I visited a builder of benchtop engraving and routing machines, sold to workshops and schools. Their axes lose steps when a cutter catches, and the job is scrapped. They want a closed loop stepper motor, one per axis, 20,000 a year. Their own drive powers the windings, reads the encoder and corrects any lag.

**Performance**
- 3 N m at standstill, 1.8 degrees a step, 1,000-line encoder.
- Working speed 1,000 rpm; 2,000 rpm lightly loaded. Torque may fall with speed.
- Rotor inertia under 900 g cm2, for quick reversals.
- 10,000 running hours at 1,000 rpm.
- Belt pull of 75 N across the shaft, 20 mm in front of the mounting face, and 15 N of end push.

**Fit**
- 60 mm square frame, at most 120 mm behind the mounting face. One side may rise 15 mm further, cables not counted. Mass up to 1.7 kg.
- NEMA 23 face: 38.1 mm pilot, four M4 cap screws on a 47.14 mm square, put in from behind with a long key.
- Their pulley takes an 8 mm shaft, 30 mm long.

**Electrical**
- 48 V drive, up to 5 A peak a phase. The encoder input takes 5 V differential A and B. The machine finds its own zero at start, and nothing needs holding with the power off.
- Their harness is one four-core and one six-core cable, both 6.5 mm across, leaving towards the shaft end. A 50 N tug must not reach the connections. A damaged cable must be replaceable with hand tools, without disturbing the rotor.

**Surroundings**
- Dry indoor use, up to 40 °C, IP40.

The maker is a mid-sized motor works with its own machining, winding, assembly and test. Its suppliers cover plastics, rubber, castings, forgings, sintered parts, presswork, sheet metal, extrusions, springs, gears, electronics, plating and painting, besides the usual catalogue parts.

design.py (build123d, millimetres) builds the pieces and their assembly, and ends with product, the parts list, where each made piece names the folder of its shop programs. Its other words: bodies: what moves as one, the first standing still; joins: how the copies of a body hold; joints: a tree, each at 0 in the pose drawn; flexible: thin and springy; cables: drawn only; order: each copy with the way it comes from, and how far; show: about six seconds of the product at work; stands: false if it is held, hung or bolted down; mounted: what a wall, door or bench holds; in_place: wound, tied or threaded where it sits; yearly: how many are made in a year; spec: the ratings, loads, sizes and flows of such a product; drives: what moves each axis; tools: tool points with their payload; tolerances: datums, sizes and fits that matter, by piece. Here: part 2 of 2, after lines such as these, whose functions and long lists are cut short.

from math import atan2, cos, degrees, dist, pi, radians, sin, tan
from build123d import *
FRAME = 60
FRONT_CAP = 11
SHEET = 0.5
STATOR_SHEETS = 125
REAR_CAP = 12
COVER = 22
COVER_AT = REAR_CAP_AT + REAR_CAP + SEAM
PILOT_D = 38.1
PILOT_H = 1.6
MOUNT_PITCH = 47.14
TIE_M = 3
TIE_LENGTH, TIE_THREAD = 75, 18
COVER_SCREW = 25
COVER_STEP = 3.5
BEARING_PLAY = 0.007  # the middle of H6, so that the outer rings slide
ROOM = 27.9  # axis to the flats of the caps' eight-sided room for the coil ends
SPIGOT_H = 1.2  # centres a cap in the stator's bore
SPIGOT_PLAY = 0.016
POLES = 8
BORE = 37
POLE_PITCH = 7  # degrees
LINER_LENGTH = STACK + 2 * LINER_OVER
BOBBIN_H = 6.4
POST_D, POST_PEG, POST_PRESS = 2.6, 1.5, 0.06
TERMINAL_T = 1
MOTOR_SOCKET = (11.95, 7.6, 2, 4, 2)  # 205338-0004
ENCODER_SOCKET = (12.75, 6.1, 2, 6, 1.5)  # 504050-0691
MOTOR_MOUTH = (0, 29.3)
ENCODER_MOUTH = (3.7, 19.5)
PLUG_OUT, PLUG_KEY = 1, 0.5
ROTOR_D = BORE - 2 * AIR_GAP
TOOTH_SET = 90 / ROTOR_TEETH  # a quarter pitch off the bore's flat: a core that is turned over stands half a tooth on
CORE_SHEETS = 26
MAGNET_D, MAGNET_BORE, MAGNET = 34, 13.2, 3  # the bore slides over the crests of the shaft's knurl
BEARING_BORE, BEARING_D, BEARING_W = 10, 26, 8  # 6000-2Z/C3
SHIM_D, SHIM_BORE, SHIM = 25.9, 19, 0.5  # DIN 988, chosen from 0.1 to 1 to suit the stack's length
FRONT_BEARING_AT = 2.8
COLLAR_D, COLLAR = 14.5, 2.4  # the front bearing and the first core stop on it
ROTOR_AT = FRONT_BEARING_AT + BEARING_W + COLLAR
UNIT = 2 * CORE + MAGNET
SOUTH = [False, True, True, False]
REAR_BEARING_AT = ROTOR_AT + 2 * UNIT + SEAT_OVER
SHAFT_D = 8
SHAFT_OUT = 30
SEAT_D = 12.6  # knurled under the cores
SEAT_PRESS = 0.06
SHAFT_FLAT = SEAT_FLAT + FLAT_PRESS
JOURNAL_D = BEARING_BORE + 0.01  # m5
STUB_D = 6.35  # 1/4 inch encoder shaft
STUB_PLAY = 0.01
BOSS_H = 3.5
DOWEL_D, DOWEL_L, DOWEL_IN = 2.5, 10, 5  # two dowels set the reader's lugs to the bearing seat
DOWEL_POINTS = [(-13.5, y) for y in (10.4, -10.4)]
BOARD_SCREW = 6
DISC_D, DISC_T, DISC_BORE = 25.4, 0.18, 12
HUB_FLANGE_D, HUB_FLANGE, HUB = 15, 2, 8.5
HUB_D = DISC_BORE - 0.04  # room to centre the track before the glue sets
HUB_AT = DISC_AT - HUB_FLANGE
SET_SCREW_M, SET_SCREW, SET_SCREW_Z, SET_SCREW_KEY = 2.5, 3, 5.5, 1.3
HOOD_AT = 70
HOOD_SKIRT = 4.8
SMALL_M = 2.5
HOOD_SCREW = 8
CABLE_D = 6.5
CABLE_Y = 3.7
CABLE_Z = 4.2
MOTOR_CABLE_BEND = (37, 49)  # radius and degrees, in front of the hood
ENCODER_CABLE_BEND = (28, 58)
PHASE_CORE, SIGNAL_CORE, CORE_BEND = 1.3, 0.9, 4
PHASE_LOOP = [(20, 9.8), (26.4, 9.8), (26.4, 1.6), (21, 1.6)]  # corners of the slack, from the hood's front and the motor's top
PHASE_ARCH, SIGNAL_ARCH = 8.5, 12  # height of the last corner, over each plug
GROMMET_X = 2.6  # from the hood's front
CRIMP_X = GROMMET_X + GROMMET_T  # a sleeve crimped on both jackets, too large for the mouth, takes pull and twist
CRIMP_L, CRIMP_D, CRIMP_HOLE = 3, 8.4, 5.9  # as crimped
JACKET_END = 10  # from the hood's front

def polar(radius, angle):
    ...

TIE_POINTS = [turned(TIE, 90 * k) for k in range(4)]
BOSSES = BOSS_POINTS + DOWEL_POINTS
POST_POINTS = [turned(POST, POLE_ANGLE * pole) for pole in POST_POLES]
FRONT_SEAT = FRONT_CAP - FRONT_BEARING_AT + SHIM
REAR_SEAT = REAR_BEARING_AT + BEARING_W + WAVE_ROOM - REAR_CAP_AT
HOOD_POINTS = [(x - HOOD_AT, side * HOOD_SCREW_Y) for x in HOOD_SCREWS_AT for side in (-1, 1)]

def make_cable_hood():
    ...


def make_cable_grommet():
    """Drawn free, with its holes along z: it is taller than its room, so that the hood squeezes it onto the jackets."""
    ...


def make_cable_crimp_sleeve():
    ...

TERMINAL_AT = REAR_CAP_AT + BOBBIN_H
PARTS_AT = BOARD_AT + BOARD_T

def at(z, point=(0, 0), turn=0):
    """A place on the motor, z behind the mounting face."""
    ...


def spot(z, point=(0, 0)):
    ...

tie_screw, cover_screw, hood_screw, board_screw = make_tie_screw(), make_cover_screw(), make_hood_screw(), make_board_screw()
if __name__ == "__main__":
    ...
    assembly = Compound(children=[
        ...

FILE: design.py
        *[at(COVER_AT + COVER - COVER_STEP, p) * cover_screw for p in TIE_POINTS],  # Cover screw, thread lock
        at(HOOD_AT + GROMMET_X, (0, FRAME / 2)) * make_cable_grommet(),  # Cable grommet-1
        at(HOOD_AT + CRIMP_X, (0, FRAME / 2 + CABLE_Z)) * make_cable_crimp_sleeve(),  # Cable crimp sleeve-1
        Pos(HOOD_AT, 0, FRAME) * make_cable_hood(),  # Cable hood-1
        *[Pos(HOOD_AT + x, y, FRAME + HOOD_SKIRT) * hood_screw for x, y in HOOD_POINTS],  # Hood screw, thread lock
    ])


def copies(piece, count, first=1):
    return [f"{piece}-{k}" for k in range(first, first + count)]


def put(names, way=(1, 0, 0), travel=15):
    return {"put": names if isinstance(names, list) else [names], "from": list(way), "travel": travel}


def stacked(sheets, way=1):
    return [put(sheet, (way, 0, 0), 2) for sheet in sheets]


def made(piece, material, finish, **more):
    return {piece: {"folder": piece.lower().replace(" ", "_"), "material": material, "finish": finish, **more}}


def outer_cable(y, radius, angle):
    """A jacket from inside the hood out through the grommet, then forward and up."""
    z = FRAME + CABLE_Z
    bend = [["housing", [HOOD_AT - radius * sin(radians(a)), y, z + radius * (1 - cos(radians(a)))], [-cos(radians(a)), 0, sin(radians(a))]] for a in (0, angle / 2, angle)]
    return {"d": CABLE_D, "finish": "black rubber", "through": [["housing", [HOOD_AT + JACKET_END, y, z], [-1, 0, 0]], *bend]}


def way_place(z, mouth, socket, way):
    """Where a core enters its plug."""
    _, _, height, ways, pitch = socket
    return spot(z + height / 2, (mouth[0] + pitch * (way - (ways - 1) / 2), mouth[1] + PLUG_OUT))


def core(size, colour, start, corners, lane, end):
    """A core from its jacket's end, round corners in a plane along the motor, and down into its plug. It fans out to lane on the way."""
    side = FilletPolyline((start[0], start[2]), (start[0] + 1.6, start[2]), *[(HOOD_AT + x, FRAME + z) for x, z in corners], (end[0], end[2]), radius=CORE_BEND).wire()

    def point(t):
        out, back = (0.5 - cos(pi * min(max(share, 0), 1)) / 2 for share in (t / 0.2, (t - 0.65) / 0.35))
        x, z, _ = side @ t
        return Vector(x, start[1] + (lane - start[1]) * out + (end[1] - lane) * back, z)

    stops = [k / 16 for k in range(17)]
    through = [["housing", list(point(t)), list((point(min(t + 0.001, 1)) - point(max(t - 0.001, 0))).normalized())] for t in stops]
    return {"d": size, "finish": f"{colour} plastic", "through": through}


def phase_core(colour, way):
    across, end = way - (len(PHASE_CORES) - 1) / 2, way_place(TERMINAL_AT + TERMINAL_T, MOTOR_MOUTH, MOTOR_SOCKET, way)
    start = (HOOD_AT + JACKET_END, -CABLE_Y + 1.1 * across, FRAME + CABLE_Z + 0.4 * (1 + (-1) ** way))
    return core(PHASE_CORE, colour, start, [*PHASE_LOOP, (end[0] - HOOD_AT, PHASE_ARCH)], -CABLE_Y + 1.4 * across, end)


def signal_core(colour, way):
    across, end = way - (len(SIGNAL_CORES) - 1) / 2, way_place(PARTS_AT, ENCODER_MOUTH, ENCODER_SOCKET, way)
    start = (HOOD_AT + JACKET_END, CABLE_Y + 0.75 * across, FRAME + CABLE_Z + 0.35 * (1 + (-1) ** way))
    return core(SIGNAL_CORE, colour, start, [(end[0] - HOOD_AT, SIGNAL_ARCH)], CABLE_Y + across, end)


STATOR = copies("Stator lamination", STATOR_SHEETS - 1) + ["Stator end lamination-1"]
CORES = [copies("Rotor lamination", CORE_SHEETS - 1, 1 + k * (CORE_SHEETS - 1)) + [f"Rotor end lamination-{k + 1}"] for k in range(4)]
COILS = copies("Coil", POLES)
PHASE_CORES = {"A+": "red", "B+": "green", "A-": "blue", "B-": "black"}
INSULATORS = ["Front insulator-1", "Rear insulator-1"]
DOWELS = copies("Reader dowel", 2)
SIGNAL_CORES = ["red", "blue", "brown", "white", "yellow", "green"]  # 5 V, ground, A+, A-, B-, B+
SPIGOT_R, SEAT_R = (BORE - SPIGOT_PLAY) / 2, (BEARING_D + BEARING_PLAY) / 2
STEEL, ALLOY = "electrical steel M400-50A", "aluminium A380"

product = {
    "name": "Closed-loop hybrid stepper motor, 60 mm frame, 3 N m, with optical encoder",
    "yearly": 20000,
    "pieces": {
        **made("Front cap", ALLOY, "black paint"),
        **made("Rear cap", ALLOY, "black paint"),
        **made("Encoder cover", ALLOY, "black paint"),
        # Only the stack's outside is painted; bore and slots stay bare
        **made("Stator lamination", STEEL, "black paint"),
        **made("Stator end lamination", STEEL, "black paint"),
        # The resin in the tooth gaps and the film against rust are left out
        **made("Rotor lamination", STEEL, "steel"),
        **made("Rotor end lamination", STEEL, "steel"),
        **made("Slot liner", "PET", "white plastic"),
        **made("Front insulator", "PBT-GF30 V0", "white plastic"),
        **made("Rear insulator", "PBT-GF30 V0", "white plastic"),
        **made("Terminal board", "FR4", "green plastic"),
        **made("Shaft", "stainless steel 303", "stainless steel"),
        **made("Disc hub", "aluminium 6061-T6", "aluminium"),
        **made("Encoder board", "FR4", "green plastic"),
        **made("Cover gasket", "rubber NBR", "black rubber"),
        **made("Cable grommet", "rubber NBR", "black rubber"),
        **made("Cable hood", "PA6-GF30", "#2a2a2c plastic"),
        # Only the wire is bought, on the reel; the maker's needle winder lays it round the pole
        "Coil": {"bought": "enamelled copper winding wire 0.8 mm, class F, 3.6 m for 23 turns", "material": "copper", "finish": "copper"},
        # The two magnets face each other with like poles.
        "Magnet": {"bought": f"NdFeB ring magnet N42SH {MAGNET_D} x {MAGNET_BORE} x {MAGNET}, axial", "material": "NdFeB", "finish": "nickel", "grams": 17.5},
        # Two shields, C3 clearance and grease for life
        "Bearing inner ring": {"bought": "BEARING 6000", "grams": 6},
        "Bearing outer ring": {"bought": "BEARING 6000", "grams": 13},
        "Wave washer": {"bought": "wave spring washer for a 26 mm bearing, 25.4 x 21 x 0.4, free height 1.2, 47 N at 0.7", "material": "spring steel", "finish": "blackened steel", "flexible": True},
        "Bearing shim": {"bought": f"shim ring DIN 988 {SHIM_BORE} x {BEARING_D} x {SHIM}, thickness chosen at assembly", "material": "spring steel", "finish": "steel"},
        "Code disc": {"bought": f"encoder code disc, photographic polyester film for 100 C, {DISC_D} x {DISC_BORE} x {DISC_T}, 1000 lines on radius 11", "material": "PET", "finish": "clear"},
        "Encoder reader": {"bought": "optical encoder reader, forked, with two locating lugs, channels A and B, 5 V 20 mA, -40 to 115 C", "material": "PC", "finish": "black plastic", "grams": 2},
        "Reader dowel": {"bought": f"ISO2338 {DOWEL_D}x{DOWEL_L}"},
        "Encoder socket": {"bought": "Molex Pico-Lock 504050-0691 socket, 6 ways, 2 A, 105 C", "material": "PA6-GF30", "finish": "black plastic", "grams": 0.2},
        "Encoder plug": {"bought": "Molex Pico-Lock 504051-0601 latching plug, 6 ways, 2 A, 105 C", "material": "PA6-GF30", "finish": "black plastic", "grams": 0.2},
        "Motor socket": {"bought": "Molex Pico-Lock 205338-0004 socket, 4 ways, 5.5 A, 105 C", "material": "PA6-GF30", "finish": "black plastic", "grams": 0.3},
        "Motor plug": {"bought": "Molex Pico-Lock 205341-0004 latching plug, 4 ways, 5.5 A, 105 C", "material": "PA6-GF30", "finish": "black plastic", "grams": 0.2},
        "Cable crimp sleeve": {"bought": f"double crimp sleeve, strain relief for two {CABLE_D} mm cables, {CRIMP_L} long", "material": "aluminium", "finish": "aluminium"},
        # Tie screws are tightened to 1 N m, cover screws to 0.7, the M2.5 screws to 0.3.
        "Tie screw": {"bought": f"motor tie screw, pan head with cross recess, M{TIE_M}x{TIE_LENGTH}, class 8.8", "material": "steel", "finish": "zinc steel",
                      "threads": [{"male": True, "d": TIE_M, "pitch": 0.5, "from": [0, 0, TIE_THREAD - TIE_LENGTH], "to": [0, 0, -TIE_LENGTH]}]},
        "Cover screw, thread lock": {"bought": f"ISO7045 M{TIE_M}x{COVER_SCREW}", "finish": "blackened steel"},
        "Hood screw, thread lock": {"bought": f"ISO7045 M{SMALL_M}x{HOOD_SCREW}", "finish": "blackened steel"},
        "Board screw, thread lock": {"bought": f"ISO7045 M{SMALL_M}x{BOARD_SCREW}", "finish": "zinc steel"},
        "Set screw, thread lock": {"bought": f"ISO4026 M{SET_SCREW_M}x{SET_SCREW}"},
    },
    "bodies": {
        "housing": ["Front cap-1"],
        "rotor": ["Shaft-1", *sum(CORES, []), *copies("Magnet", 2), *copies("Bearing inner ring", 2), "Disc hub-1", "Code disc-1", "Set screw, thread lock-1"],
    },
    "joins": [
        # Each sheet's pegs are pressed into the next.
        *[[a, b, "press"] for stack in (STATOR, *CORES) for a, b in zip(stack, stack[1:])],
        *[[sheet, "Shaft-1", "press"] for sheets in CORES for sheet in sheets],
        *[[f"Magnet-{k // 2 + 1}", sheets[0 if k > 1 else -1], "glue"] for k, sheets in enumerate(CORES)],
        *[[inner, "Shaft-1", "press"] for inner in copies("Bearing inner ring", 2)],
        # Wound round pole and insulators; the varnish that sets the winding is not drawn
        *[[coil, insulator, "tie"] for coil in COILS for insulator in INSULATORS],
        *[[coil, "Terminal board-1", "solder"] for coil in COILS],
        ["Terminal board-1", "Rear insulator-1", "press"],
        ["Motor socket-1", "Terminal board-1", "solder"],
        ["Code disc-1", "Disc hub-1", "glue"],
        ["Encoder reader-1", "Encoder board-1", "solder"],
        ["Encoder socket-1", "Encoder board-1", "solder"],
        *[[dowel, "Rear cap-1", "press"] for dowel in DOWELS],
        *[[f"{lead} plug-1", f"{lead} socket-1", "press"] for lead in ("Motor", "Encoder")],  # the side latches aren't drawn
    ],
    "joints": [{"name": "shaft", "type": "hinge", "on": "housing", "moves": "rotor", "at": spot(0), "axis": [1, 0, 0]}],
    # A current of 5 A gives 3.1 N m in one phase and 3.4 shared between both; it falls with speed, and 2,000 rpm is reached only lightly loaded
    "drives": [{"joint": "shaft", "by": [STATOR[STATOR_SHEETS // 3], CORES[1][CORE_SHEETS // 4]], "rated": 3, "peak": 3.3, "speed": 12000, "brake": False}],
    "tools": [{"on": "Shaft-1", "at": spot(-20), "payload_kg": 7.5}],  # the shaft's side load of 75 N
    # Rails, both from the separate drive, which also holds the stop circuit:
    #   phases A and B, 48 V chopped to 5 A: motor cable, 4 x 0.5 mm2 for 105 C, to the socket on the terminal board, then four coils each
    #   5 V, 0.15 A: encoder cable, 6 x 0.14 mm2, shield earthed at the drive, to the socket; it returns A+, A-, B+ and B- (RS-422) to the drive's encoder input
    # Both cables run on to the drive's plugs
    "cables": [
        outer_cable(-CABLE_Y, *MOTOR_CABLE_BEND),
        outer_cable(CABLE_Y, *ENCODER_CABLE_BEND),
        *[phase_core(colour, way) for way, colour in enumerate(PHASE_CORES.values())],
        *[signal_core(colour, way) for way, colour in enumerate(SIGNAL_CORES)],
    ],
    # Honing, grinding and painting are done on the stack, the rotor and the closed motor; each is listed with the sheets that it works on
    "order": [
        {"group": "terminal", "steps": [{"put": ["Terminal board-1"]}, put("Motor socket-1", travel=5)]},
        {"group": "stator", "steps": [
            # The die stacks the sheets to 62.5 +-0.25, adding or leaving out a sheet as the strip's thickness asks. Then the bore is honed.
            *stacked(STATOR),
            put(copies("Slot liner", POLES), travel=LINER_LENGTH + 2),
            put("Front insulator-1", (-1, 0, 0), 5),
            put("Rear insulator-1", travel=5),
            # The winder lays each coil's ends into their grooves and crops and strips them. The winding is surge-tested and trickle-varnished.
            *[{"put": [coil], "in_place": "wound"} for coil in COILS],
            put("@terminal", travel=5),
        ]},
        # The four cores of a rotor are gauged together, to 52 +-0.25.
        *[{"group": f"core {k + 1}", "steps": stacked(sheets, -1 if SOUTH[k] else 1)} for k, sheets in enumerate(CORES)],
        {"group": "rotor", "steps": [
            {"put": ["Shaft-1"]},
            # The cores are pressed on in an indexing fixture, whose blades lie in the tooth gaps and hold the half-tooth offset within 0.1 degrees.
            *[put(name, travel=95) for name in ("@core 1", "Magnet-1", "@core 2", "@core 3", "Magnet-2", "@core 4")],
            # The cores are ground here, between the shaft's centres, and washed. Two opposed coils, one close round each magnet,
            # magnetise the rotor in one pulse. Then each bearing is pressed against its shoulder.
            put(["Bearing inner ring-1", "Bearing outer ring-1"], (-1, 0, 0), 45),
            put(["Bearing inner ring-2", "Bearing outer ring-2"], travel=30),
        ]},
        # The disc's track is centred on the hub's bore within 0.01, under a camera, before the glue is cured.
        {"group": "code wheel", "steps": [{"put": ["Disc hub-1"]}, put("Code disc-1", travel=10)]},
        # The reader is soldered on a jig whose two pins pass through its lugs and the board.
        {"group": "encoder", "steps": [{"put": ["Encoder board-1"]}, put(["Encoder reader-1", "Encoder socket-1"], travel=5)]},
        {"group": "harness", "steps": [{"put": ["Cable crimp sleeve-1"]}, put("Cable grommet-1", (-1, 0, 0), 5)]},
        {"put": ["Front cap-1"]},
        # Stack, caps and rotor are gauged, and the shim is chosen that leaves 0.3 +-0.05 of end float.
        put("Bearing shim-1"),
        put("@stator"),
        # The rotor is lowered between guided centres, which keep it off the bore until its bearing has entered.
        put("@rotor", travel=115),
        put("Wave washer-1", travel=25),
        put("Rear cap-1", travel=35),
        # The closed motor is painted after this step.
        put(copies("Tie screw", 4), (-1, 0, 0), TIE_LENGTH + 5),
        put("Cover gasket-1", travel=20),
        put("@code wheel"),
        put("Set screw, thread lock-1", (0, 1, 0), 5),
        put("@encoder", (0, -1, 0), 45),
        put(DOWELS),
        put(copies("Board screw, thread lock", 2)),
        put("Encoder plug-1", (0, 0, 1), 8),
        put("Encoder cover-1", travel=20),
        put(copies("Cover screw, thread lock", 4), travel=COVER_SCREW + 5),
        put("Motor plug-1", (0, 0, 1), 8),
        put("@harness", (0, 0, 1)),
        put("Cable hood-1", (0, 0, 1)),
        put(copies("Hood screw, thread lock", 4), (0, 0, 1), 20),
    ],
    "show": [
        {"move": {"shaft": 90}, "seconds": 1},
        {"move": {"shaft": 180}, "seconds": 1},
        {"move": {"shaft": 900}, "seconds": 2, "steady": True},
        {"move": {"shaft": 0}, "seconds": 2},
    ],
    # The fits that centre the rotor use at most 0.042 of the smallest air gap of 0.05, and 0.025 as they usually fall.
    "tolerances": {
        "Front cap": {"general": "ISO 2768-mK", "datums": [[ROOM + 1, 0, FRONT_CAP], [SPIGOT_R, 0, FRONT_CAP + SPIGOT_H / 2]], "features": [
            {"at": [SEAT_R, 0, FRONT_BEARING_AT + BEARING_W / 2], "size": "JS6", "position": 0.02, "ra": 0.8},
            {"at": [SPIGOT_R, 0, FRONT_CAP + SPIGOT_H / 2], "size": "js6"},
            {"at": [SEAT_R - 1, 0, FRONT_CAP - FRONT_SEAT], "place": 0.05},
            {"at": [PILOT_D / 2, 0, -PILOT_H / 2], "size": "h8", "position": 0.08}]},
        "Rear cap": {"general": "ISO 2768-mK", "datums": [[ROOM + 1, 0, 0], [SPIGOT_R, 0, -SPIGOT_H / 2]], "features": [
            {"at": [SEAT_R, 0, BEARING_W / 2], "size": "JS6", "position": 0.02, "ra": 0.8},
            {"at": [SPIGOT_R, 0, -SPIGOT_H / 2], "size": "js6"},
            {"at": [SEAT_R - 1, 0, REAR_SEAT], "place": 0.05},
            *[{"at": [x, y, REAR_CAP + BOSS_H - 1], "size": "H7", "position": 0.05} for x, y in DOWEL_POINTS],
            *[{"at": [x + 2, y, REAR_CAP + BOSS_H], "place": 0.05} for x, y in BOSSES]]},
        "Shaft": {"general": "ISO 2768-fH", "datums": [[-COLLAR_D / 2 + 1, 0, FRONT_BEARING_AT + BEARING_W]], "features": [
            {"at": [-SHAFT_D / 2, 0, -SHAFT_OUT / 2], "size": "h6", "ra": 0.8},
            *[{"at": [JOURNAL_D / 2, 0, z + BEARING_W / 2], "size": [-0.004, 0.002], "ra": 0.4} for z in (FRONT_BEARING_AT, REAR_BEARING_AT)],
            {"at": [-SEAT_D / 2, 0, ROTOR_AT + UNIT], "size": "js8"},
            {"at": [SHAFT_FLAT, 0, ROTOR_AT + UNIT], "place": 0.02},
            {"at": [-(STUB_D - STUB_PLAY) / 2, 0, HUB_AT + HUB / 2], "size": "js6", "position": 0.01},
            {"at": [-JOURNAL_D / 2 - 0.5, 0, REAR_BEARING_AT], "place": 0.05},
            {"at": [-SHAFT_D / 2 + 0.3, 0, HUB_AT], "place": 0.05}]},
        "Disc hub": {"general": "ISO 2768-fH", "datums": [[STUB_D, 0, 0], [-STUB_D / 2, 0, HUB / 2]], "features": [
            {"at": [-STUB_D / 2, 0, HUB / 2], "size": "H7"},
            {"at": [-HUB_D / 2, 0, HUB / 2], "size": "js7", "position": 0.02},
            {"at": [-HUB_FLANGE_D / 2 + 0.5, 0, HUB_FLANGE], "place": 0.05}]},
        # The bore as honed in the stack, and the rim as ground on the shaft, true to the journals
        **{piece: {"features": [{"at": [*polar(BORE / 2, POLE_PITCH / 2), SHEET / 2], "size": "H6"}]} for piece in ("Stator lamination", "Stator end lamination")},
        **{piece: {"features": [
            {"at": [*polar(ROTOR_D / 2, -TOOTH_SET), SHEET / 2], "size": "h6", "position": 0.01},
            {"at": [-(SEAT_D - SEAT_PRESS) / 2, 0, SHEET / 2], "size": [-0.025, 0.025]}]} for piece in ("Rotor lamination", "Rotor end lamination")},
        "Rear insulator": {"features": [{"at": [x + (POST_PEG + POST_PRESS) / 2, y, BOBBIN_H + TERMINAL_T / 2], "size": [-0.035, 0.035]} for x, y in POST_POINTS]},
    },
    "stands": False,
    "mounted": ["Front cap-1"],
    "spec": {
        "grams": 1500,
        "volts": 48,  # the drive's bus
        "ip": 40,
        "loads": [
            {"on": "Shaft-1", "newtons": 75, "way": [0, 0, -1], "at": spot(-20)},
            {"on": "Shaft-1", "newtons": 15, "way": [1, 0, 0], "at": spot(-SHAFT_OUT)},
            {"joint": "shaft", "newton_metres": 3},
        ],
        "mates": [["Front cap-1", f"holes {MOUNT_PITCH}"], ["Front cap-1", "NEMA 23"]],
    },
}
